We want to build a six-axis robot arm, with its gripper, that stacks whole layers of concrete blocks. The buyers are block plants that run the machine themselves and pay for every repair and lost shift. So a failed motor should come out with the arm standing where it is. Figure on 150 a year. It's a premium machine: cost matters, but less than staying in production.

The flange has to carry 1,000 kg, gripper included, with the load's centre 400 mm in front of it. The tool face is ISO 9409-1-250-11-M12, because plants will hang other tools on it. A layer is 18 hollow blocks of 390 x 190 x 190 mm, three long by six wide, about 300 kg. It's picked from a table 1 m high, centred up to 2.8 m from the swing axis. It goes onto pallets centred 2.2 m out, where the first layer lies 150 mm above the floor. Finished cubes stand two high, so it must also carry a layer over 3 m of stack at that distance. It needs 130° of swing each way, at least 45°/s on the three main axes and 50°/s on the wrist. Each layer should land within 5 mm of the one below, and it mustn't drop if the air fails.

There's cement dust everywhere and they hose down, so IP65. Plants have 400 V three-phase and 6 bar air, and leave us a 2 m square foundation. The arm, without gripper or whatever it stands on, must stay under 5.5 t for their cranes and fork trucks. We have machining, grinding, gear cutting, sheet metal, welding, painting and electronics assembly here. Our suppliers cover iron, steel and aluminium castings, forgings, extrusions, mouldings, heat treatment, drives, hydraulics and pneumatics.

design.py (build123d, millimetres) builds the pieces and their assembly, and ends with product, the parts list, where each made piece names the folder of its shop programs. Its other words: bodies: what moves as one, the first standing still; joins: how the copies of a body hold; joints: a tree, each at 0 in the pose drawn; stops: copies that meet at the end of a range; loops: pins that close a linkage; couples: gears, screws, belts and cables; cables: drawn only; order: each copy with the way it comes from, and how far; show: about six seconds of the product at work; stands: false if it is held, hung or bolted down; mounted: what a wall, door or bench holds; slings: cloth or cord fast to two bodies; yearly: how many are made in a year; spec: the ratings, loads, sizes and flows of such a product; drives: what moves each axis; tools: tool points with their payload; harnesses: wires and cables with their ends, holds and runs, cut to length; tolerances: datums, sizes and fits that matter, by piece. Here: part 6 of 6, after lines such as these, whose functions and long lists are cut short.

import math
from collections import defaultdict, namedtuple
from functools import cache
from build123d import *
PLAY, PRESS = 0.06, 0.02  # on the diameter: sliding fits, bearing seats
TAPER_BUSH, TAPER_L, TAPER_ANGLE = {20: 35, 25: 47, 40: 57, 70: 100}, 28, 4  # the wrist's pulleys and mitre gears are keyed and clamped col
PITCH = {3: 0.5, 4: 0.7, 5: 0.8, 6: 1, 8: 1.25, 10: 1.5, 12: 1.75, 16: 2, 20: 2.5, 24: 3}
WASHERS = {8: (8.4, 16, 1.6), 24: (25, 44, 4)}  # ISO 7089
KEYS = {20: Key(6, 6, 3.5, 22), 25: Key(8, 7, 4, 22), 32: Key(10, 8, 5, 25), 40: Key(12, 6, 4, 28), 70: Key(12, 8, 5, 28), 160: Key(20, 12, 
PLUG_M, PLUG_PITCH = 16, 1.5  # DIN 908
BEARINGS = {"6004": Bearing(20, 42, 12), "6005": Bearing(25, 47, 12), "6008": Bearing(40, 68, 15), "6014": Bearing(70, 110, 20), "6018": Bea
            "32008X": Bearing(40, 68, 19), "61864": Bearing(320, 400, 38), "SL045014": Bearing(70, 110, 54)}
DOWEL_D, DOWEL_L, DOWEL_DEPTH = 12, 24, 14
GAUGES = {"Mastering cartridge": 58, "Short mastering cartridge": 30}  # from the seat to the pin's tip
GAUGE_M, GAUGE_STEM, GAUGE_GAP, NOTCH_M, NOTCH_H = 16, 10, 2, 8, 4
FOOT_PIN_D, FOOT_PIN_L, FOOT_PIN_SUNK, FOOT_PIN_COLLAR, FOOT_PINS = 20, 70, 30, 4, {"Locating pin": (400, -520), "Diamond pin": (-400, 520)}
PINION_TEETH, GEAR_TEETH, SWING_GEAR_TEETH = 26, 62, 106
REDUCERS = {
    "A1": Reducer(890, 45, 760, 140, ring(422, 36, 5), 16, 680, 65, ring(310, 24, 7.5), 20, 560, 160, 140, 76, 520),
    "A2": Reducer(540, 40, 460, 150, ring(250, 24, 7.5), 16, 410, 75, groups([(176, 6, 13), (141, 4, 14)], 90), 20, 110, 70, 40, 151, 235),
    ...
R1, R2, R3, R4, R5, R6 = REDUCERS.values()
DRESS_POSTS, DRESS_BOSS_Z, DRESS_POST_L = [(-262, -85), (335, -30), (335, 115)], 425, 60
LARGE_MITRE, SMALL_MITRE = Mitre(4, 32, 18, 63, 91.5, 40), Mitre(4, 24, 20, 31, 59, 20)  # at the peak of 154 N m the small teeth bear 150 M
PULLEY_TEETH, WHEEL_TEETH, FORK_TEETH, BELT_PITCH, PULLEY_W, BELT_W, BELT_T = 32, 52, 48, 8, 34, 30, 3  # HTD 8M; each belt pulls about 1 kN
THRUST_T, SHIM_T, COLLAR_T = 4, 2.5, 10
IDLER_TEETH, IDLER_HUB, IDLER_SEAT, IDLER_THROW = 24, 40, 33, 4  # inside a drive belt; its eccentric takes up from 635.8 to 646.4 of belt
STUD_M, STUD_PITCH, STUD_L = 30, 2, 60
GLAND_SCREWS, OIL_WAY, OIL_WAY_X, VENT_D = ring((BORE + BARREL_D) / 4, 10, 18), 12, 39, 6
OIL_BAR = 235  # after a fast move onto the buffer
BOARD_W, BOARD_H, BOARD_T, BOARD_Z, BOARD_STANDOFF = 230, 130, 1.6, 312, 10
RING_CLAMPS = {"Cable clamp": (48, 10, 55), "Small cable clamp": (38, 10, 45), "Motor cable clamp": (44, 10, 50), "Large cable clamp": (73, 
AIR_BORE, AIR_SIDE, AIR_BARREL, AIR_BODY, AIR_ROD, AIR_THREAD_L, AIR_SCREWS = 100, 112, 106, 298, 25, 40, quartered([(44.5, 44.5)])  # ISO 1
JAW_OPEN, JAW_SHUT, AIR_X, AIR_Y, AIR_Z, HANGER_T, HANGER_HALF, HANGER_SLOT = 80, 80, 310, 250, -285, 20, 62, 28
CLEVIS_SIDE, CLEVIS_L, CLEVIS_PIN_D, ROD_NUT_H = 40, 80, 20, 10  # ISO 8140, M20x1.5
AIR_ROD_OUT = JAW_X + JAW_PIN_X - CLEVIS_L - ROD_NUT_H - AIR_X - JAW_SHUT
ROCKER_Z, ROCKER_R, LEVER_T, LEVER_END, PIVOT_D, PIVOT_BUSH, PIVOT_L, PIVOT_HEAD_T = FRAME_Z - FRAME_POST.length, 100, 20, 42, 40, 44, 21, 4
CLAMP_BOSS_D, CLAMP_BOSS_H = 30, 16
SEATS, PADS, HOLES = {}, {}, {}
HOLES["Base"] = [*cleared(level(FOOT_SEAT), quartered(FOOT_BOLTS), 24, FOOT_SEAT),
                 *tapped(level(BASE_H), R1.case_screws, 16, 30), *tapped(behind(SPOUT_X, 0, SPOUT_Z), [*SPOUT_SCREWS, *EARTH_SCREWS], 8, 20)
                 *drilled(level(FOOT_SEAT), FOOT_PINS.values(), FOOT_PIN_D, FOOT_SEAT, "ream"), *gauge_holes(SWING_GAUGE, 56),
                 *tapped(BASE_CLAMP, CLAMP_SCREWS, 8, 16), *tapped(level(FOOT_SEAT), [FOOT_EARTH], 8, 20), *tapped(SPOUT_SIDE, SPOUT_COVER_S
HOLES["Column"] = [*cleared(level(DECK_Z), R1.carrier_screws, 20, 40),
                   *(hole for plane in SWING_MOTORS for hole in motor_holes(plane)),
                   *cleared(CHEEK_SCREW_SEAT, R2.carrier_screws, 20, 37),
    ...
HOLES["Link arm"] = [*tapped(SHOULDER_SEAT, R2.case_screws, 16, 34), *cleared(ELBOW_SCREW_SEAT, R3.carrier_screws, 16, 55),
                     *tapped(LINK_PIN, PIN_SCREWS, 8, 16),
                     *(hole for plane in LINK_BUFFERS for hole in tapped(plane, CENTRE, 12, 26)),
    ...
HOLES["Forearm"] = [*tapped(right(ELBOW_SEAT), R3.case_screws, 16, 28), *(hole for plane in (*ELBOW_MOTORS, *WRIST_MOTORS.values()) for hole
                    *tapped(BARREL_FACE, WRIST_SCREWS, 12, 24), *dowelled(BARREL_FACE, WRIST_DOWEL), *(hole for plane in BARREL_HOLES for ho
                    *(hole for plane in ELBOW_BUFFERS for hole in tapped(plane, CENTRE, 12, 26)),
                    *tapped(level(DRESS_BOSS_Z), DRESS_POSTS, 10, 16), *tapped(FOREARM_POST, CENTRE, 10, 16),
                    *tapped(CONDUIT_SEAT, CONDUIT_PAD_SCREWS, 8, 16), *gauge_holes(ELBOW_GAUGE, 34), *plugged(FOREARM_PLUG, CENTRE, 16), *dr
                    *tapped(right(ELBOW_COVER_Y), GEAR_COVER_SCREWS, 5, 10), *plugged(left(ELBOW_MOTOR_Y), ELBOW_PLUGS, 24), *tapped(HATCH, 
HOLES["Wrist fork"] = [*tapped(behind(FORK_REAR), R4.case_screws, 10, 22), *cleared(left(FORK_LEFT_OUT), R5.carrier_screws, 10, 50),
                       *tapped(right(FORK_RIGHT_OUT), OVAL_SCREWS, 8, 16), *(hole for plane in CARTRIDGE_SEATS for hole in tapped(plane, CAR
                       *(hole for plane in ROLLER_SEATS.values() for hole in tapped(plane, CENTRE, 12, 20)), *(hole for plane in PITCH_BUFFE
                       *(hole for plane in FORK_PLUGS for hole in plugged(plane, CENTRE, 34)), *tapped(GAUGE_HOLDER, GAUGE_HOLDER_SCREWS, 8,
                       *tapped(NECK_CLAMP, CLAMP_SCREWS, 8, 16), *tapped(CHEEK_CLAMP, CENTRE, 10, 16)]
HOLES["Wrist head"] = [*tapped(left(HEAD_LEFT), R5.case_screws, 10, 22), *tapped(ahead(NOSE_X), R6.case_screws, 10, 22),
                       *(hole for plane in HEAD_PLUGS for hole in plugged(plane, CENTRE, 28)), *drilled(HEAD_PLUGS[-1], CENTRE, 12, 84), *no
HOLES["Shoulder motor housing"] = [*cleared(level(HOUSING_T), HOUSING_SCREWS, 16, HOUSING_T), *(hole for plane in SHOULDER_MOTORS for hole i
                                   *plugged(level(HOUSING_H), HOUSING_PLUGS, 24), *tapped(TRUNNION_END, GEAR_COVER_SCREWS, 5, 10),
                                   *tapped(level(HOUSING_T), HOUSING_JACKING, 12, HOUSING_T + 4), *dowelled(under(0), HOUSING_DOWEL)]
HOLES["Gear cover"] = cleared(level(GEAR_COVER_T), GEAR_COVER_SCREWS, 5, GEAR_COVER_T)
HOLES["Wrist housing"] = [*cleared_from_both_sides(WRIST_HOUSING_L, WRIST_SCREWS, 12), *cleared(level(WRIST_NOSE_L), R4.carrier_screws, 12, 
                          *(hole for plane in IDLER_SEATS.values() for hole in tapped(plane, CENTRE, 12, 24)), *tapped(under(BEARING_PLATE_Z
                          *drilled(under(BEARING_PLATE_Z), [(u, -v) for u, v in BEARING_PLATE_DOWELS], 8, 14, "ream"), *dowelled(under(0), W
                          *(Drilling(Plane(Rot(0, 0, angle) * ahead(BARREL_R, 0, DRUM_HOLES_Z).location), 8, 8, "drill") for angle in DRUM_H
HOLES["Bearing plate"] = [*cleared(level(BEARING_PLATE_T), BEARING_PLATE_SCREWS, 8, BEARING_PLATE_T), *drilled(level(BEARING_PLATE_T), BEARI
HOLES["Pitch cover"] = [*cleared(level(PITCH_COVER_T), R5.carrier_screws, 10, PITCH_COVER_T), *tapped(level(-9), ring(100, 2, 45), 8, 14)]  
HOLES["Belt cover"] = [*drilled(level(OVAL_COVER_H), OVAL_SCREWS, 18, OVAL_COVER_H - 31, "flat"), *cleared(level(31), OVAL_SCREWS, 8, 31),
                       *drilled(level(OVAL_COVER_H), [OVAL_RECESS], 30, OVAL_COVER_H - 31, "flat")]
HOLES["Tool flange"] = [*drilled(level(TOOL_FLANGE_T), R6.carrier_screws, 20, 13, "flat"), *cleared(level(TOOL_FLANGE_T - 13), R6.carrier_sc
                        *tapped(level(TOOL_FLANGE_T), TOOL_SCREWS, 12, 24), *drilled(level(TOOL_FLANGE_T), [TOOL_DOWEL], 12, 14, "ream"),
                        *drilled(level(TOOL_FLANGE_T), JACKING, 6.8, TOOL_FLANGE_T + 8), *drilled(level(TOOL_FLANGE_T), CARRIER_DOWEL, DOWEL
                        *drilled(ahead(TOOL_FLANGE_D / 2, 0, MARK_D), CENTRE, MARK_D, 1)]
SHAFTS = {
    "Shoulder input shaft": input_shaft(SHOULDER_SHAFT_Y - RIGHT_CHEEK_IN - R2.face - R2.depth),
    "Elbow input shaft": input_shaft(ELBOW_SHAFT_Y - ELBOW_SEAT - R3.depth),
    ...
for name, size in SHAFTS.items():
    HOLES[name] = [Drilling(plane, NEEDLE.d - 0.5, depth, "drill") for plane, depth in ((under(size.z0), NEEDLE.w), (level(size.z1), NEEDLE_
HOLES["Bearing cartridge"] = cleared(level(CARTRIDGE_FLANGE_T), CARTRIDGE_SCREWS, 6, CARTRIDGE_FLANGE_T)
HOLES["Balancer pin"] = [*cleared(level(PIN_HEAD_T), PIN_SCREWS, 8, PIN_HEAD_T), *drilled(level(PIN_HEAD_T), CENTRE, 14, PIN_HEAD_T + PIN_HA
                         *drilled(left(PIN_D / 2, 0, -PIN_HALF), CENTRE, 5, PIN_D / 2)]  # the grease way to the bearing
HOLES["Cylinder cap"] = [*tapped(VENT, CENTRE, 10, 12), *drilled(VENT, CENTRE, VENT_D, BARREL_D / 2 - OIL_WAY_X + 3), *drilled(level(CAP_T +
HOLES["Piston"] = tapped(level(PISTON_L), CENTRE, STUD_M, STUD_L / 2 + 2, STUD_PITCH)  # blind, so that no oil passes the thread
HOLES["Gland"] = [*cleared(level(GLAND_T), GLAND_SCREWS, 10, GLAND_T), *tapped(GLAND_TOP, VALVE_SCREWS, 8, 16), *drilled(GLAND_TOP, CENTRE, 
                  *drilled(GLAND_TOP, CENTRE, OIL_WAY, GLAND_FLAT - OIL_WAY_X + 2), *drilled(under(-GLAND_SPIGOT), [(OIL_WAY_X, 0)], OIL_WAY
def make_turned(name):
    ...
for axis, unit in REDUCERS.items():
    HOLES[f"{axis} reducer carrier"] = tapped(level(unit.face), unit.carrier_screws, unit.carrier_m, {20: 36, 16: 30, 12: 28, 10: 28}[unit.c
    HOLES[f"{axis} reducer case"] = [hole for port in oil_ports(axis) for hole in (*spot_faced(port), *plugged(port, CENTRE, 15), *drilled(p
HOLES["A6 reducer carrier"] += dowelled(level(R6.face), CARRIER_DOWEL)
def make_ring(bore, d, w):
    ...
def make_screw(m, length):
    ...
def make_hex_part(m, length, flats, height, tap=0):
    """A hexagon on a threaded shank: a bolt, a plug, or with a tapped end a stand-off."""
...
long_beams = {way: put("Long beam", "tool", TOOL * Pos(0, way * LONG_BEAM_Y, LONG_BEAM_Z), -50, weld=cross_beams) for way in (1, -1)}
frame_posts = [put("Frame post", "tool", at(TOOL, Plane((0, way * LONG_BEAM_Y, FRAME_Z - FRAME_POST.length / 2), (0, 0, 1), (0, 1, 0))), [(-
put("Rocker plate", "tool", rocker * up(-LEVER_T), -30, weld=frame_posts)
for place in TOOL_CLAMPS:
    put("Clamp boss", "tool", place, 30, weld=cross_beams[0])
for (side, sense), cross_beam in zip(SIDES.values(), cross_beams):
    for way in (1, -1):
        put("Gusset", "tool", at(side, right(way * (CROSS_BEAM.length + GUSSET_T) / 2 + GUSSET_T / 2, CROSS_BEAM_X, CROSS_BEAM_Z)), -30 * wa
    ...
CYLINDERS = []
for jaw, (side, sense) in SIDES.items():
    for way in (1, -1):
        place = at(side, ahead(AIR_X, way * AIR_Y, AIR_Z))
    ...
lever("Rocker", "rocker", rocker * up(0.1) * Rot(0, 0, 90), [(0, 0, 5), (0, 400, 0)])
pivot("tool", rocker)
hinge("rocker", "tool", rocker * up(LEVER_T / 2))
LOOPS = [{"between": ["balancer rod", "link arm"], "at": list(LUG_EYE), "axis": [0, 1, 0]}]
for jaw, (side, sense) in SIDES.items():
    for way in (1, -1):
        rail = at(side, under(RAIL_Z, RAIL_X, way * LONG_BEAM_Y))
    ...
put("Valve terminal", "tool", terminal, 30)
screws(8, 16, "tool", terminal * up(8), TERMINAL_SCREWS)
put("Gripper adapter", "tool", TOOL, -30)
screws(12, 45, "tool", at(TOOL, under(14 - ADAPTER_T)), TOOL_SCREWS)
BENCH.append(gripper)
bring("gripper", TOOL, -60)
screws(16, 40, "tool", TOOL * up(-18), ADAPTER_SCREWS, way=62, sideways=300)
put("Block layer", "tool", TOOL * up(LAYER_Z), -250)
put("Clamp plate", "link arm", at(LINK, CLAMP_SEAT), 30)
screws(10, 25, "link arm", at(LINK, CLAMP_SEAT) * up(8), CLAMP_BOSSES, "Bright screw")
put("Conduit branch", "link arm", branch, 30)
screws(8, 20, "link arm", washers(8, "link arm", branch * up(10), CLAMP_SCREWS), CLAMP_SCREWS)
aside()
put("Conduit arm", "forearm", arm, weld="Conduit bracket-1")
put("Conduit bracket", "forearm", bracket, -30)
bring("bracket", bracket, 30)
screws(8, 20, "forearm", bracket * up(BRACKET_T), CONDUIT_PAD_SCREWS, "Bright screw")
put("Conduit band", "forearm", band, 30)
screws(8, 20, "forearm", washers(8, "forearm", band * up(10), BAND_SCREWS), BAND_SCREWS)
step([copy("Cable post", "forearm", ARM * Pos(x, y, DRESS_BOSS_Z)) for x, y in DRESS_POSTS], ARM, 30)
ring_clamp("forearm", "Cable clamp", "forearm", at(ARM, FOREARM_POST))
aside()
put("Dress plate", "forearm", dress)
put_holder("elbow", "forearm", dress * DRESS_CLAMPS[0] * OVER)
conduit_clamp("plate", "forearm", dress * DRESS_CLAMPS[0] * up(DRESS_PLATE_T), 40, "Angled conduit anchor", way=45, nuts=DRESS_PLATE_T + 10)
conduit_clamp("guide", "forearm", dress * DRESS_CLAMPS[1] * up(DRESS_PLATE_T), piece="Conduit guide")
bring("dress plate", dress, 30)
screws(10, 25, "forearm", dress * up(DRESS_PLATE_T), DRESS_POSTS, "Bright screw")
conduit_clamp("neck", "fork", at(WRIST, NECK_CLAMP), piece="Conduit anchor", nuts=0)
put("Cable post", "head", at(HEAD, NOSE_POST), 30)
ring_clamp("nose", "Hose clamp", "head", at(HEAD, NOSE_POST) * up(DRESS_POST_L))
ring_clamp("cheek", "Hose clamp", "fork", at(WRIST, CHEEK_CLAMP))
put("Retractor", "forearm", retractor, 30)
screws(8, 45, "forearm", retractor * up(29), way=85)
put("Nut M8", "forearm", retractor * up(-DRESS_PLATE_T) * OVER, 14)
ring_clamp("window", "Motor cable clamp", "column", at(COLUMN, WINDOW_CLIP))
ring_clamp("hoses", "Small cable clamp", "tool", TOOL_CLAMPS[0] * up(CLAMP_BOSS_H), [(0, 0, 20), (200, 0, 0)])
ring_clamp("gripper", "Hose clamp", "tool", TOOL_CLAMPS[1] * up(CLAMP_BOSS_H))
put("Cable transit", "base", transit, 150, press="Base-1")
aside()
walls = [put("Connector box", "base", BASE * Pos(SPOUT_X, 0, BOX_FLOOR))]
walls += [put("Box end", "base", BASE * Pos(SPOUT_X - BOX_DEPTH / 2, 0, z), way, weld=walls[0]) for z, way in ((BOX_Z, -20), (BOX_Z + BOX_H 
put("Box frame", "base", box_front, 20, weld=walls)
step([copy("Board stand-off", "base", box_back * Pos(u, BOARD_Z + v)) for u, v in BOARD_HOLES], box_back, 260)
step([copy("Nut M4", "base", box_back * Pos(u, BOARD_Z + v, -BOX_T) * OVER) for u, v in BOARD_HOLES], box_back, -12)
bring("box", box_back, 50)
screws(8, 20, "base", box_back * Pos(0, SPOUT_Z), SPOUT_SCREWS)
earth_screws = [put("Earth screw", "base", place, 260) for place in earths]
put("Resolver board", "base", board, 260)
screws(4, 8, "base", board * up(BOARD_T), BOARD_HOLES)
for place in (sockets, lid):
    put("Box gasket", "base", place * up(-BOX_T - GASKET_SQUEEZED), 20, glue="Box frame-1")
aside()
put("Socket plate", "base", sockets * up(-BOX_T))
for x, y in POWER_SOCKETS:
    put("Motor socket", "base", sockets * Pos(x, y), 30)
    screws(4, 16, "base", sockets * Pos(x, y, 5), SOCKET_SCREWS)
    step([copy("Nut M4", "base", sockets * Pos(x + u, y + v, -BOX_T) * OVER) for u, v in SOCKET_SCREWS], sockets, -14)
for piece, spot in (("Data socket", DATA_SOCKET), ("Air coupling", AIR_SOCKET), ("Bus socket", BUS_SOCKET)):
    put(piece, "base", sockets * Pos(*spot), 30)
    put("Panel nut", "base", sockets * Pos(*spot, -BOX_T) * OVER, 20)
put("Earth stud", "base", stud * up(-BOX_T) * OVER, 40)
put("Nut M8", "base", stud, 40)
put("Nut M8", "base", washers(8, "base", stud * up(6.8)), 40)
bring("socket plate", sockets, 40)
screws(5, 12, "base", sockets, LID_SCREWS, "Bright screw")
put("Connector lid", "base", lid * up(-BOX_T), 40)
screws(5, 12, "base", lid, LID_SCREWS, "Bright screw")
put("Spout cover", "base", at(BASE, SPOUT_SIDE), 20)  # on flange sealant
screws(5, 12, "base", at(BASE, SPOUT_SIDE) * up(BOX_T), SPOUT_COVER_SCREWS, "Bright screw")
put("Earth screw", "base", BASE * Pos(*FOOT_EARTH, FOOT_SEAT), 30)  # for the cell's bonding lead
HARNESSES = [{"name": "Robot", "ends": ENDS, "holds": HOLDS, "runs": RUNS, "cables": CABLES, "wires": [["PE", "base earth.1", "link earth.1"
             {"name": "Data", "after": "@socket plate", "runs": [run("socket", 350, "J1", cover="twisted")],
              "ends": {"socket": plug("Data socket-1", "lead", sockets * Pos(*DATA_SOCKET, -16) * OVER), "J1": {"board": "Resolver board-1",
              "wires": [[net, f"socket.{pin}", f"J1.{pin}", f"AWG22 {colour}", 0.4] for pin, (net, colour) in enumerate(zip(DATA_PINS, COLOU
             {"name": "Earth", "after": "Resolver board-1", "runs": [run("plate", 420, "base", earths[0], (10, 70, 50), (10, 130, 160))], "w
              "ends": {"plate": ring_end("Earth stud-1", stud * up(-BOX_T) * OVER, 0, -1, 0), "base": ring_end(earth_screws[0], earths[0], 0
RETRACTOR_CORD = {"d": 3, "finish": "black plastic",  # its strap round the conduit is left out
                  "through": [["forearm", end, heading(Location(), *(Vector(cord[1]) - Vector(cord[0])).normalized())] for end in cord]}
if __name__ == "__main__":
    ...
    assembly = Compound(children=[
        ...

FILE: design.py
        *[place * make_box_tube("Cross beam") for place in PLACES["Cross beam"]],  # Cross beam
        *[place * make_box_tube("Long beam") for place in PLACES["Long beam"]],  # Long beam
        *[place * make_box_tube("Frame post") for place in PLACES["Frame post"]],  # Frame post
        *[place * make_plate("Rocker plate") for place in PLACES["Rocker plate"]],  # Rocker plate
        *[place * make_round_stock("Clamp boss", CLAMP_BOSS_D, 0, CLAMP_BOSS_H) for place in PLACES["Clamp boss"]],  # Clamp boss
        *[place * make_plate("Gusset") for place in PLACES["Gusset"]],  # Gusset
        *[place * make_plate("Cylinder hanger") for place in PLACES["Cylinder hanger"]],  # Cylinder hanger
        *[place * make_plate("Hanger rib") for place in PLACES["Hanger rib"]],  # Hanger rib
        *[place * make_lever("Rocker") for place in PLACES["Rocker"]],  # Rocker
        *[place * make_ring(PIVOT_D, PIVOT_BUSH + PLAY, LEVER_T) for place in PLACES["Pivot bush"]],  # Pivot bush
        *[place * make_turned("Pivot") for place in PLACES["Pivot"]],  # Pivot
        *[place * make_screw(20, 45) for place in PLACES["Screw M20x45, thread lock"]],  # Screw M20x45, thread lock
        *[place * make_rail_pad() for place in PLACES["Rail pad"]],  # Rail pad
        *[place * make_guide_rail() for place in PLACES["Guide rail"]],  # Guide rail
        *[place * make_screw(8, 25) for place in PLACES["Screw M8x25, thread lock"]],  # Screw M8x25, thread lock
        *[place * make_guide_carriage() for place in PLACES["Guide carriage"]],  # Guide carriage
        *[place * make_air_cylinder_body() for place in PLACES["Air cylinder body"]],  # Air cylinder body
        *[place * make_air_cylinder_rod() for place in PLACES["Air cylinder rod"]],  # Air cylinder rod
        *[place * make_screw(10, 35) for place in PLACES["Screw M10x35, thread lock"]],  # Screw M10x35, thread lock
        *[place * make_nut(20, 30, ROD_NUT_H) for place in PLACES["Rod nut"]],  # Rod nut
        *[place * make_clevis() for place in PLACES["Rod clevis"]],  # Rod clevis
        *[place * make_clevis_pin() for place in PLACES["Clevis pin"]],  # Clevis pin
        *[place * make_nut(16, 24, 14.8) for place in PLACES["Nut M16"]],  # Nut M16
        *[place * make_box_tube("Hanger post") for place in PLACES["Hanger post"]],  # Hanger post
        *[place * make_lever("Jaw tie") for place in PLACES["Jaw tie"]],  # Jaw tie
        *[place * make_box_tube("Jaw beam") for place in PLACES["Jaw beam"]],  # Jaw beam
        *[place * make_plate("Drive lug") for place in PLACES["Drive lug"]],  # Drive lug
        *[place * make_plate("Carriage bracket") for place in PLACES["Carriage bracket"]],  # Carriage bracket
        *[place * make_plate("Jaw lug") for place in PLACES["Jaw lug"]],  # Jaw lug
        *[place * make_plate("Carriage plate") for place in PLACES["Carriage plate"]],  # Carriage plate
        *[place * make_plate("Jaw post") for place in PLACES["Jaw post"]],  # Jaw post
        *[place * make_jaw_channel() for place in PLACES["Jaw channel"]],  # Jaw channel
        *[place * make_jaw_pad() for place in PLACES["Jaw pad"]],  # Jaw pad
        *[place * make_ring(*WASHERS[8]) for place in PLACES["Washer M8"]],  # Washer M8
        *[place * make_screw(8, 16) for place in PLACES["Bright screw M8x16, thread lock"]],  # Bright screw M8x16, thread lock
        *[place * make_screw(10, 25) for place in PLACES["Screw M10x25, thread lock"]],  # Screw M10x25, thread lock
        *[place * make_valve_terminal() for place in PLACES["Valve terminal"]],  # Valve terminal
        *[place * make_diamond_pin(DOWEL_D, DOWEL_L, DOWEL_L / 2) for place in PLACES["Flange dowel"]],  # Flange dowel
        *[place * make_gripper_adapter() for place in PLACES["Gripper adapter"]],  # Gripper adapter
        *[place * make_screw(12, 45) for place in PLACES["Screw M12x45, thread lock"]],  # Screw M12x45, thread lock
        *[place * make_screw(16, 40) for place in PLACES["Screw M16x40, thread lock"]],  # Screw M16x40, thread lock
        *[place * make_block_layer() for place in PLACES["Block layer"]],  # Block layer
        *[place * make_plate("Clamp plate") for place in PLACES["Clamp plate"]],  # Clamp plate
        *[place * make_screw(10, 25) for place in PLACES["Bright screw M10x25, thread lock"]],  # Bright screw M10x25, thread lock
        *[place * make_conduit_clamp("Conduit clamp") for place in PLACES["Conduit clamp"]],  # Conduit clamp
        *[place * make_conduit_branch() for place in PLACES["Conduit branch"]],  # Conduit branch
        *[place * make_conduit_clamp("Harness clamp") for place in PLACES["Harness clamp"]],  # Harness clamp
        *[place * make_conduit_clamp("Conduit anchor") for place in PLACES["Conduit anchor"]],  # Conduit anchor
        *[place * make_conduit_clamp("Angled conduit anchor") for place in PLACES["Angled conduit anchor"]],  # Angled conduit anchor
        *[place * make_conduit_clamp("Conduit guide") for place in PLACES["Conduit guide"]],  # Conduit guide
        *[place * make_plate("Conduit bracket") for place in PLACES["Conduit bracket"]],  # Conduit bracket
        *[place * make_plate("Conduit arm") for place in PLACES["Conduit arm"]],  # Conduit arm
        *[place * make_conduit_band() for place in PLACES["Conduit band"]],  # Conduit band
        *[place * make_screw(8, 20) for place in PLACES["Bright screw M8x20, thread lock"]],  # Bright screw M8x20, thread lock
        *[place * make_ring_clamp("Hose clamp") for place in PLACES["Hose clamp"]],  # Hose clamp
        *[place * make_screw(10, 20) for place in PLACES["Bright screw M10x20, thread lock"]],  # Bright screw M10x20, thread lock
        *[place * make_nut(8, 13, 6.8) for place in PLACES["Nut M8"]],  # Nut M8
        *[place * make_plate("Dress plate") for place in PLACES["Dress plate"]],  # Dress plate
        *[place * make_retractor() for place in PLACES["Retractor"]],  # Retractor
        *[place * make_ring_clamp("Small cable clamp") for place in PLACES["Small cable clamp"]],  # Small cable clamp
        *[place * make_ring_clamp("Motor cable clamp") for place in PLACES["Motor cable clamp"]],  # Motor cable clamp
        *[place * make_ring_clamp("Large cable clamp") for place in PLACES["Large cable clamp"]],  # Large cable clamp
        *[place * make_cable_transit() for place in PLACES["Cable transit"]],  # Cable transit
        *[place * make_strip("Connector box") for place in PLACES["Connector box"]],  # Connector box
        *[place * make_plate("Box end") for place in PLACES["Box end"]],  # Box end
        *[place * make_plate("Box frame") for place in PLACES["Box frame"]],  # Box frame
        *[place * make_plate("Box gasket") for place in PLACES["Box gasket"]],  # Box gasket
        *[place * make_plate("Socket plate") for place in PLACES["Socket plate"]],  # Socket plate
        *[place * make_hex_part(4, 8, 7, BOARD_STANDOFF, 8) for place in PLACES["Board stand-off"]],  # Board stand-off
        *[place * make_nut(4, 7, 3.2) for place in PLACES["Nut M4"]],  # Nut M4
        *[place * make_hex_part(8, 16, 13, 5.3) for place in PLACES["Earth screw"]],  # Earth screw
        *[place * make_resolver_board() for place in PLACES["Resolver board"]],  # Resolver board
        *[place * make_screw(4, 8) for place in PLACES["Screw M4x8"]],  # Screw M4x8
        *[place * make_plate("Connector lid") for place in PLACES["Connector lid"]],  # Connector lid
        *[place * make_plate("Spout cover") for place in PLACES["Spout cover"]],  # Spout cover
        *[place * make_power_socket() for place in PLACES["Motor socket"]],  # Motor socket
        *[place * make_screw(4, 16) for place in PLACES["Screw M4x16"]],  # Screw M4x16
        *[place * make_screw(5, 12) for place in PLACES["Bright screw M5x12, thread lock"]],  # Bright screw M5x12, thread lock
        *[place * make_bulkhead() for place in PLACES["Data socket"]],  # Data socket
        *[place * make_nut(20, 24, 5) for place in PLACES["Panel nut"]],  # Panel nut
        *[place * make_bulkhead() for place in PLACES["Air coupling"]],  # Air coupling
        *[place * make_bulkhead() for place in PLACES["Bus socket"]],  # Bus socket
        *[place * make_hex_part(8, 25, 13, 5.3) for place in PLACES["Earth stud"]],  # Earth stud
    ])

ORANGE, BLUE, BLACK, WHITE = "#e2601c paint", "#1f4fa6 paint", "#1b1b1d paint", "#e6e7e4 paint"
IRON, STEEL, GEAR_STEEL, SHAFT_STEEL = "ductile iron", "mild steel S235", "case-hardening steel 16MnCr5", "alloy steel 42CrMo4"


def made(material, finish, *names):
    return {name: {"folder": name.lower().replace(" ", "_"), "material": material, "finish": finish} for name in names}


def thread(m, z0, z1, male=True, pitch=None):
    return {"male": male, "d": m, "pitch": pitch or PITCH[m], "from": [0, 0, z0], "to": [0, 0, z1]}

def tapped_holes(piece):
    return [{"male": False, "d": hole.d, "pitch": hole.pitch, "from": point(hole.plane.location), "to": point(hole.plane.location, 0, 0, -hole.depth)} for hole in HOLES[piece] if hole.kind == "tap"]


def bought(what, material, finish, grams, *threads, **more):
    return {"bought": what, "material": material, "finish": finish, "grams": grams, **({"threads": list(threads)} if threads else {}), **more}


MOTOR_RATINGS = {"Shoulder": (60, 150, 90, 46), "Main": (45, 115, 70, 38), "Wrist": (38, 95, 50, 34), "Short wrist": (30, 75, 40, 28)}
# Their main bearings are ordered for tilting moments of 120 (A1), 40 (A2 and A3), 20 (A4), 15 (A5) and 10 kN m (A6)
REDUCER_TORQUE = {"A1": 25000, "A2": 40000, "A3": 28000, "A4": 10000, "A5": 10000, "A6": 6000}
BEARING_GRAMS = {"6004": 69, "6005": 80, "6008": 190, "6014": 600, "6018": 1150, "32008X": 270, "61864": 11000, "SL045014": 1750}
BEARING_KINDS = {"32008X": "taper roller", "SL045014": "sealed roller"}
BEARING_PLAY = {"6008": " C4", "6014": " C3"}  # wider than normal where both rings of a fast ball bearing are pressed
INPUT_GRAMS = {"A1": 9700, "A2": 4500, "A3": 3400, "A4": 4400, "A5": 1200, "A6": 2800}
COUPLING = "backlash-free plug-in jaw coupling 24, slit clamp hubs with keyways, bores 25, 75 N m, 150 N m peak"
AIR_CYLINDER = "ISO air cylinder 100 x 160 with tie rods, extended piston rod and magnetic piston, 4712 N at 6 bar"
EFFICIENCY = 0.85
PIECES = {
    **made(STEEL, WHITE, "Pedestal foot", "Pedestal shell", "Pedestal top", "Pedestal pad"),
    **made(IRON, "#343338 paint", "Base"),
    **made(IRON, ORANGE, "Column", "Shoulder motor housing", "Link arm", "Forearm", "Wrist housing", "Wrist fork", "Wrist head", "Pitch cover"),
    **made("aluminium A356", ORANGE, "Belt cover"),
    **made(STEEL, ORANGE, "Hatch cover"),
    **made(GEAR_STEEL, "steel", "Motor pinion", "Swing gear", "Input gear"),
    **made("hardened shaft steel", "ground steel", *(name for name, size in SHAFTS.items() if not size.splined)),
    **made("alloy steel 42CrMo4", "ground steel", *(name for name, size in SHAFTS.items() if size.splined)),
    **made(SHAFT_STEEL, "blackened steel", "Tool flange", "Balancer pin"),
    **made("steel C45", "steel", "Bearing cartridge", "Bearing spacer", "Roller post", "Piston"),
    **made("steel C45", "blackened steel", "Pivot"),
    **made("steel C45", "chrome", "Piston rod", "Cable tube"),
    **made("structural steel S355", BLACK, "Cylinder barrel", "Cylinder cap", "Rear eye", "Rod eye", "Gland", "Valve block", "Bottle holder"),
    **made(STEEL, BLACK, "Bottle guard", "Connector box", "Box end", "Box frame", "Socket plate", "Connector lid", "Spout cover", "Swing bracket", "Conduit bracket", "Conduit arm", "Clamp plate", "Dress plate"),
    **made(STEEL, "zinc steel", "Gear cover", "Bearing plate", "Pin spacer", "Rocker", "Jaw tie", "Gauge holder"),
    **made("rubber NBR", "black rubber", "Box gasket"),
    **made("aluminium 6061-T6", "aluminium", "Gripper adapter"),
    **made(STEEL, BLUE, *TUBES, "Gripper top plate", "Gusset", "Carriage plate", "Cylinder hanger", "Hanger rib", "Jaw post", "Jaw channel", "Drive lug", "Carriage bracket", "Jaw lug", "Rocker plate", "Clamp boss", "Rail pad"),
    **made("FR4", "green plastic", "Resolver board"),
    **{name: {"bought": size, "finish": {"Painted": ORANGE, "Bright": "zinc steel"}.get(name.split()[0], "blackened steel")} for name, size in SCREWS.items()},
    **{f"Nut M{m}": {"bought": f"ISO4032 M{m}"} for m in (4, 8, 16)},
    **{f"Washer M{m}": {"bought": f"ISO7089 M{m}", "finish": "zinc steel"} for m in WASHERS},
    **{name: bought(f"parallel key DIN 6885 A {KEYS[d].w} x {KEYS[d].h} x {length}", "steel C45", "steel", round(KEYS[d].w * KEYS[d].h * length / 135)) for name, (d, length) in SHAFT_KEYS.items()},
    **{f"Clamp collar {d}": bought(f"slit clamp collar {d} x {d + 20} x {COLLAR_T} with a raised face", "steel", "blackened steel", 3 * d) for d in (20, 25, 40)},
    "Foot bolt": {"bought": "ISO4017 M24x90", "finish": "zinc steel"},
    "Earth stud": {"bought": "ISO4017 M8x25", "finish": "zinc steel"},
    "Earth screw": {"bought": "ISO4017 M8x16", "finish": "zinc steel"},
    "Plate dowel": {"bought": "ISO2338 8x24"},
    "O-ring": {"bought": "ORING 17x2.5", "material": "rubber NBR"},
    "Locating pin": {"bought": f"ISO2338 {FOOT_PIN_D}x{FOOT_PIN_L}"},
    "Diamond pin": bought(f"hardened diamond locating pin {FOOT_PIN_D} x {FOOT_PIN_L}", "steel", "ground steel", 135),
    "Flange dowel": bought(f"hardened diamond locating pin {DOWEL_D} x {DOWEL_L}", "steel", "ground steel", 16),
    "Rod stud": bought("stud M30x2 x 60, class 10.9, thread lock", "steel", "blackened steel", 300, thread(STUD_M, -STUD_L / 2, STUD_L / 2, pitch=STUD_PITCH)),
    "Thrust bearing 20": bought("needle thrust bearing AXK2035 with two washers, 20 x 35 x 4", "bearing steel", "steel", 15),
    "Thrust bearing 40": bought("bronze thrust washer 40 x 60 x 4", "phosphor bronze", "bronze", 55),
    "Support ring": bought("supporting ring DIN 988 S 40 x 50 x 2.5", "spring steel", "steel", 13),
    "Pivot bush": bought("wrapped composite bush 40 x 44 x 20", "steel", "steel", 38),
    "Tension roller": bought("flanged tension roller 64 x 34 on an eccentric hub, sealed", "steel", "zinc steel", 720),
    "Tension pulley": bought(f"flanged tension pulley HTD 8M, {IDLER_TEETH} teeth, {PULLEY_W} wide, on an eccentric hub with sealed needle rollers", "steel", "zinc steel", 680),
    "Buffer": bought("polyurethane stop buffer 50 x 45 with M12 stud", "TPU", "white plastic", 130, thread(12, 0, -15)),
    "Swing buffer": bought("polyurethane stop buffer 70 x 105 with M12 stud", "TPU", "white plastic", 520, thread(12, 0, -15)),
    "Pitch buffer": bought("polyurethane stop buffer 30 x 25 with M8 stud", "TPU", "white plastic", 30, thread(8, 0, -10)),
    "Needle bearing": bought("drawn cup needle bearing HK2020, 20 x 26 x 20", "bearing steel", "steel", 24),
    "Large needle bearing": bought("sealed drawn cup needle bearing HK4020-2RS, 40 x 47 x 20", "bearing steel", "steel", 48),
    "Seal ring": bought("hardened inner ring IR 40 x 50 x 22, plunge ground", "bearing steel", "ground steel", 120),
    "Pin cap": bought("cupped sealing cap 70 x 6 with vent", "steel", ORANGE, 70),
    **{name: bought(f"hardened mitre gear, module {size.module}, {size.teeth} teeth, face {size.face}, bored for a taper bush", "steel", "steel", grams)
       for name, size, grams in (("Large mitre gear", LARGE_MITRE, 1100), ("Small mitre gear", SMALL_MITRE, 880))},
    **{name: bought(f"timing pulley HTD 8M, {teeth} teeth, {PULLEY_W} wide, no flanges, bored {TAPER_BUSH[bore]} for a taper bush", "steel", "blackened steel", grams) for name, teeth, bore, grams in (
        ("A5 pulley", FORK_TEETH, 20, 2650), ("A6 pulley", FORK_TEETH, 40, 2250), ("Drive pulley", PULLEY_TEETH, 25, 800),
        ("A4 belt wheel", WHEEL_TEETH, R4.sleeve, 1400), ("A5 belt wheel", WHEEL_TEETH, 20, 3150), ("A6 belt wheel", WHEEL_TEETH, 40, 2750))},
    **{f"Taper bush {d}": bought(f"slit taper clamping bush {d} x {TAPER_BUSH[d]} x {TAPER_L} with keyway and two screws", "steel", "blackened steel", grams) for d, grams in ((20, 115), (25, 235), (40, 240), (70, 800))},
    "Drive belt": bought("toothed belt HTD 640-8M-30, carbon cord", "rubber", "black rubber", 76),
    "Toothed belt": bought("toothed belt HTD 1056-8M-30, carbon cord", "rubber", "black rubber", 125),
    "Coupling hub": bought(COUPLING, "aluminium", "aluminium", 170),
    "Coupling spider": bought(COUPLING, "TPU", "green plastic", 20),
    "Grease nipple": bought("button-head grease nipple DIN 3404 M16x1.5", "steel", "zinc steel", 40, thread(PLUG_M, 0, -9, pitch=PLUG_PITCH)),
    "Conduit band": bought("double sliding holder for two conduits up to 56", "PA6", "black plastic", 480),
    "Retractor": bought("spring retractor reel with cord and conduit strap, 60 N, 1 m", "PA6", "black plastic", 600),
    "Cable transit": bought("split cable transit block 240 x 170 x 40 with sealing inserts", "rubber NBR", "black rubber", 1700),
    "Lifting eye": bought("swivel eye bolt M24, grade 10, 3200 kg in any direction", "steel", "#c4202a paint", 1050, thread(24, 0, -36)),
    **{name: bought("magnetic screw plug DIN908 M16x1.5 with sealing ring", "steel", finish, 25, thread(PLUG_M, 0, -12, pitch=PLUG_PITCH))
       for name, finish in (("Oil plug", "zinc steel"), ("Painted oil plug", ORANGE))},
    **{name: bought(f"gauge cartridge M{GAUGE_M} x {length} with sprung pin and cap", "steel", "zinc steel", 45 + length // 2, thread(GAUGE_M, 0, -9)) for name, length in GAUGES.items()},
    "Gauge notch": bought(f"hardened gauge notch M{NOTCH_M}, thread lock", "steel", "zinc steel", 7, thread(NOTCH_M, 0, -8)),
    "Piston seal": bought("polyurethane piston seal 100 x 90 with back-up ring, 400 bar", "TPU", "blue plastic", 14),
    "Rod seal": bought("polyurethane rod seal 60 x 70 with back-up ring, 400 bar", "TPU", "blue plastic", 8),
    "Gland seal": bought("static sealing ring 95.4 x 100", "rubber NBR", "black rubber", 4),
    "Shaft seal": bought("radial shaft seal DIN 3760 A 40 x 52 x 7", "rubber NBR", "black rubber", 12),
    "Tube seal": bought("radial shaft seal DIN 3760 A 120 x 140 x 12", "rubber NBR", "black rubber", 70),
    "Head seal": bought("radial shaft seal DIN 3760 A 90 x 130 x 12", "rubber NBR", "black rubber", 130),
    "Cartridge seal": bought("radial shaft seal DIN 3760 A 50 x 72 x 8", "rubber NBR", "black rubber", 30),
    "Needle seal": bought("radial shaft seal G 20 x 26 x 4", "rubber NBR", "black rubber", 2),
    "Sealing cap": bought("rubber-coated sealing cap VK 40 x 7", "rubber NBR", "black rubber", 12),
    "Piston guide": bought("split guide ring 97 x 100 x 6.1", "PTFE", "brown plastic", 8, flexible=True),
    "Rod guide": bought("split guide ring 60 x 63 x 6.1", "PTFE", "brown plastic", 5, flexible=True),
    "Tube grommet": bought("edge grommet for a 110 bore", "rubber NBR", "black rubber", 30),
    "Bell mouth": bought("cable bell mouth for a 110 bore", "PA6", "black plastic", 260),
    "Bottle bush": bought("flanged rubber bush 33 x 44 x 10", "rubber NBR", "black rubber", 14),
    "Breather": bought("sintered breather M10", "brass", "brass", 12, thread(10, 0, -9)),
    "Rod bellows": bought("sewn rod bellows of coated fabric with two ear clamps, 60 x 108, 75 to 700 long", "fabric", "black rubber", 350),
    "Accumulator": bought("bladder accumulator 6 l, 330 bar, nitrogen, with burst disc and sealing ring", "steel", BLACK, 15000, thread(30, 0, -16, pitch=1.5)),
    "Filling valve": bought("hydraulic filling and shut-off valve M16x1.5 with sealing ring, 330 bar", "steel", "zinc steel", 450, thread(PLUG_M, 0, -11, pitch=PLUG_PITCH)),
    "Pressure gauge": bought("pressure gauge 63, 400 bar, back entry M16x1.5 with sealing ring", "stainless steel", "stainless steel", 220, thread(PLUG_M, 0, -12, pitch=PLUG_PITCH)),
    "Cable post": bought("hexagon stand-off M10 x 60, male and female", "steel", "blackened steel", 135, thread(10, 0, -13), thread(10, DRESS_POST_L, DRESS_POST_L - 22, False)),
    **{name: bought(f"hinged cable clamp {bore} with M{m} stud", "steel", "zinc steel", 3 * bore, thread(m, 0, -13)) for name, (bore, m, _) in RING_CLAMPS.items()},
    "Board stand-off": bought("hexagon stand-off M4 x 10, male and female", "brass", "nickel", 3, thread(4, 0, -8), thread(4, BOARD_STANDOFF, BOARD_STANDOFF - 8, False)),
    "Motor socket": bought("heavy-duty bulkhead socket, size 24 B, IP65, modular: 9 contacts of 70 A 1000 V, 6 of 16 A, 3 earths", "aluminium", "grey paint", 520),
    "Data socket": bought("M23 panel socket, 4 pins, keyed B", "brass", "nickel", 70, thread(20, 0, -16, pitch=1.5)),
    "Bus socket": bought("M23 panel socket, 4 pins", "brass", "nickel", 70, thread(20, 0, -16, pitch=1.5)),
    "Air coupling": bought("bulkhead air coupling for 12 mm hose", "brass", "nickel", 70, thread(20, 0, -16, pitch=1.5)),
    "Panel nut": bought("panel nut M20x1.5", "brass", "nickel", 10, thread(20, 0, 5, False, 1.5)),
    **{name: bought(f"hinged conduit holder, size 70, {insert}", "PA6", "black plastic", grams) for name, insert, grams in (
        ("Conduit clamp", "with an insert for conduit 52", 280), ("Harness clamp", "with a cable insert of 70", 270),
        ("Conduit anchor", "on a high foot, with a reducing insert for conduit 36 and a wrapped bundle", 380), ("Angled conduit anchor", "on an angled foot, with an insert for conduit 48 and a ball joint for conduit 36", 300),
        ("Conduit guide", "with a sliding insert", 200))},
    "Conduit branch": bought("split conduit Y-piece 56 / 52 / 48 with holder", "PA6", "black plastic", 490),
    "Cable entry": bought("split cable entry flange with grommet, 52", "PA6", "black plastic", 140),
    "Guide rail": bought("profile rail and carriage 35, flanged, 480 long, 49.5 kN", "bearing steel", "ground steel", 3020),
    "Guide carriage": bought("profile rail and carriage 35, flanged, 480 long, 49.5 kN", "bearing steel", "ground steel", 1560, *tapped_holes("Guide carriage")),
    "Air cylinder body": bought(AIR_CYLINDER, "aluminium", "aluminium", 3500, *tapped_holes("Air cylinder body")),
    "Air cylinder rod": bought(AIR_CYLINDER, "chromed steel C45", "chrome", 2200, thread(20, AIR_ROD_OUT, AIR_ROD_OUT + AIR_THREAD_L, pitch=1.5)),
    "Rod nut": bought("piston rod nut DIN 439 M20x1.5", "steel", "zinc steel", 35, thread(20, 0, ROD_NUT_H, False, 1.5)),
    "Rod clevis": bought("rod clevis ISO 8140 M20x1.5", "steel", "zinc steel", 560, thread(20, 0, CLEVIS_L / 2, False, 1.5)),
    "Clevis pin": bought("shoulder screw ISO 7379 20 x 40, M16, thread lock", "steel", "zinc steel", 200, thread(16, -CLEVIS_SIDE - 0.2, -CLEVIS_SIDE - 22)),
    "Jaw pad": bought("hollow rubber buffer rail 52 x 36 x 1400, with a tapped steel strip 40 x 6 in its back", "rubber", "black rubber", 4000, *tapped_holes("Jaw pad")),
    "Valve terminal": bought("valve terminal 24 V with bus node, 5/2 valves, check valves and pressure switches", "aluminium", "light grey plastic", 2200),
    "Block layer": bought("layer of 18 hollow concrete blocks 390 x 190 x 190", "concrete", "#b5b0a8 paint", 300000, prop=True),
}
for kind, (rated, peak, brake, kg) in MOTOR_RATINGS.items():
    name = f"AC servo motor 400 V, {rated} N m, {peak} N m peak, 3000 rpm, with resolver and {brake} N m brake"
    PIECES[f"{kind} motor stator"], PIECES[f"{kind} motor rotor"] = bought(name, "steel", BLACK, kg * 700), bought(name, "steel", "steel", kg * 300)
for axis, unit in REDUCERS.items():
    name = f"cycloidal reducer {unit.flange}, ratio {unit.ratio}, {REDUCER_TORQUE[axis]} N m, with main bearings and lip seals"
    PIECES[f"{axis} reducer case"] = bought(name, "steel", BLACK if axis == "A1" else ORANGE, unit.kg * 350, *tapped_holes(f"{axis} reducer case"))
    PIECES[f"{axis} reducer carrier"] = bought(name, "steel", ORANGE if axis in ("A3", "A4", "A5") else "blackened steel", unit.kg * 620, *tapped_holes(f"{axis} reducer carrier"))
    PIECES[f"{axis} reducer input"] = bought(name, "steel", "steel", INPUT_GRAMS[axis])
for size, (bore, d, w) in BEARINGS.items():
    for which in ("inner", "outer"):
        PIECES[f"Bearing {size} {which} ring"] = bought(f"{BEARING_KINDS.get(size, 'sealed ball')} bearing {size}{BEARING_PLAY.get(size, '')}, {bore} x {d} x {w}", "bearing steel", "steel", BEARING_GRAMS[size] / 2)


def drive(axis, kind, motors, first_stage, speed, **more):
    # Both motors of a main axis count in its rating; only the first is named
    rated, peak = (round(len(motors) * torque * first_stage * REDUCERS[axis].ratio * EFFICIENCY, -2) for torque in MOTOR_RATINGS[kind][:2])
    return {"joint": axis, "by": list(SERVOS[motors[0]][:2]), "rated": min(rated, REDUCER_TORQUE[axis]), "peak": min(peak, 2.5 * REDUCER_TORQUE[axis]), "speed": speed, "brake": True, **more}


def level_tool(swing, shoulder, elbow, turn, jaws=0):
    return {"A1": swing, "A2": shoulder, "A3": elbow, "A4": 0, "A5": -shoulder - elbow, "A6": turn, "outer jaw": jaws}


SET_DOWN = (60, 4)

product = {
    "name": "Six-axis palletizing industrial robot arm with layer gripper",
    "yearly": 150,
    "pieces": PIECES,
    "bodies": dict(BODIES),
    "joins": JOINS,
    "joints": JOINTS,
    "couples": COUPLES,
    "loops": LOOPS,
    "slings": [["Rod bellows-1", "balancer", "balancer rod"]],
    "stops": [{"joint": "outer jaw", "at": 0, "between": ["Jaw pad-1", "Block layer-1"]}, {"joint": "outer jaw", "at": JAW_OPEN, "between": list(CYLINDERS[0][:2])}],
    "drives": [drive("A1", "Main", ("A1a", "A1b"), SWING_GEAR_TEETH / PINION_TEETH, 58), drive("A2", "Shoulder", ("A2a", "A2b"), GEAR_TEETH / PINION_TEETH, 50),
               drive("A3", "Main", ("A3a", "A3b"), GEAR_TEETH / PINION_TEETH, 50), drive("A4", "Wrist", ("A4",), WHEEL_TEETH / PULLEY_TEETH, 60),
               drive("A5", "Wrist", ("A5",), WHEEL_TEETH / PULLEY_TEETH, 60, **{"with": "A4"}), drive("A6", "Short wrist", ("A6",), WHEEL_TEETH / PULLEY_TEETH, 72, **{"with": "A5"}),  # and with A4
               # Two cylinders pull each jaw with 8.8 kN, which at a friction of 0.6 holds 3.6 times the layer; only one of the four is named
               {"joint": "outer jaw", "by": list(CYLINDERS[0][:2]), "rated": 8800, "peak": 8800, "speed": 80}],
    "tools": [{"on": "Tool flange-1", "at": point(TOOL), "payload_kg": 1000}],
    "harnesses": HARNESSES,
    "cables": [RETRACTOR_CORD],
    "order": BENCH[0],
    "show": [{"move": level_tool(0, 0, -22, 0), "seconds": 0.8}, {"move": level_tool(-100, 14, -14, 60), "seconds": 1.9}, {"move": level_tool(-152, 46, 4, 90), "seconds": 1.2},
             {"move": level_tool(-152, *SET_DOWN, 90), "seconds": 0.6}, {"move": level_tool(-152, *SET_DOWN, 90, JAW_OPEN), "seconds": 0.8}, {"move": level_tool(-152, *SET_DOWN, 90), "seconds": 0.8},
             {"move": {**level_tool(-80, 16, -30, 45), "A4": 12}, "seconds": 1.5}, {"move": level_tool(0, 0, 0, 0), "seconds": 1.6}],
    "stands": False,
    "mounted": ["Pedestal foot-1"],
    "spec": {"grams": (4690 + 1250 + 330) * 1000, "volts": 400, "loads": [{"in": "Cylinder barrel-1", "bar": OIL_BAR}],
             "flows": [{"of": "oil", "bar": OIL_BAR, "in": point(at(block, port), 0, 0, 20), "out": point(gland, OIL_WAY_X, 0, -6), "bore": 10} for port in BOTTLE_PORTS]},
    "tolerances": {"together": [["Wrist housing", "Bearing plate"]]},
}
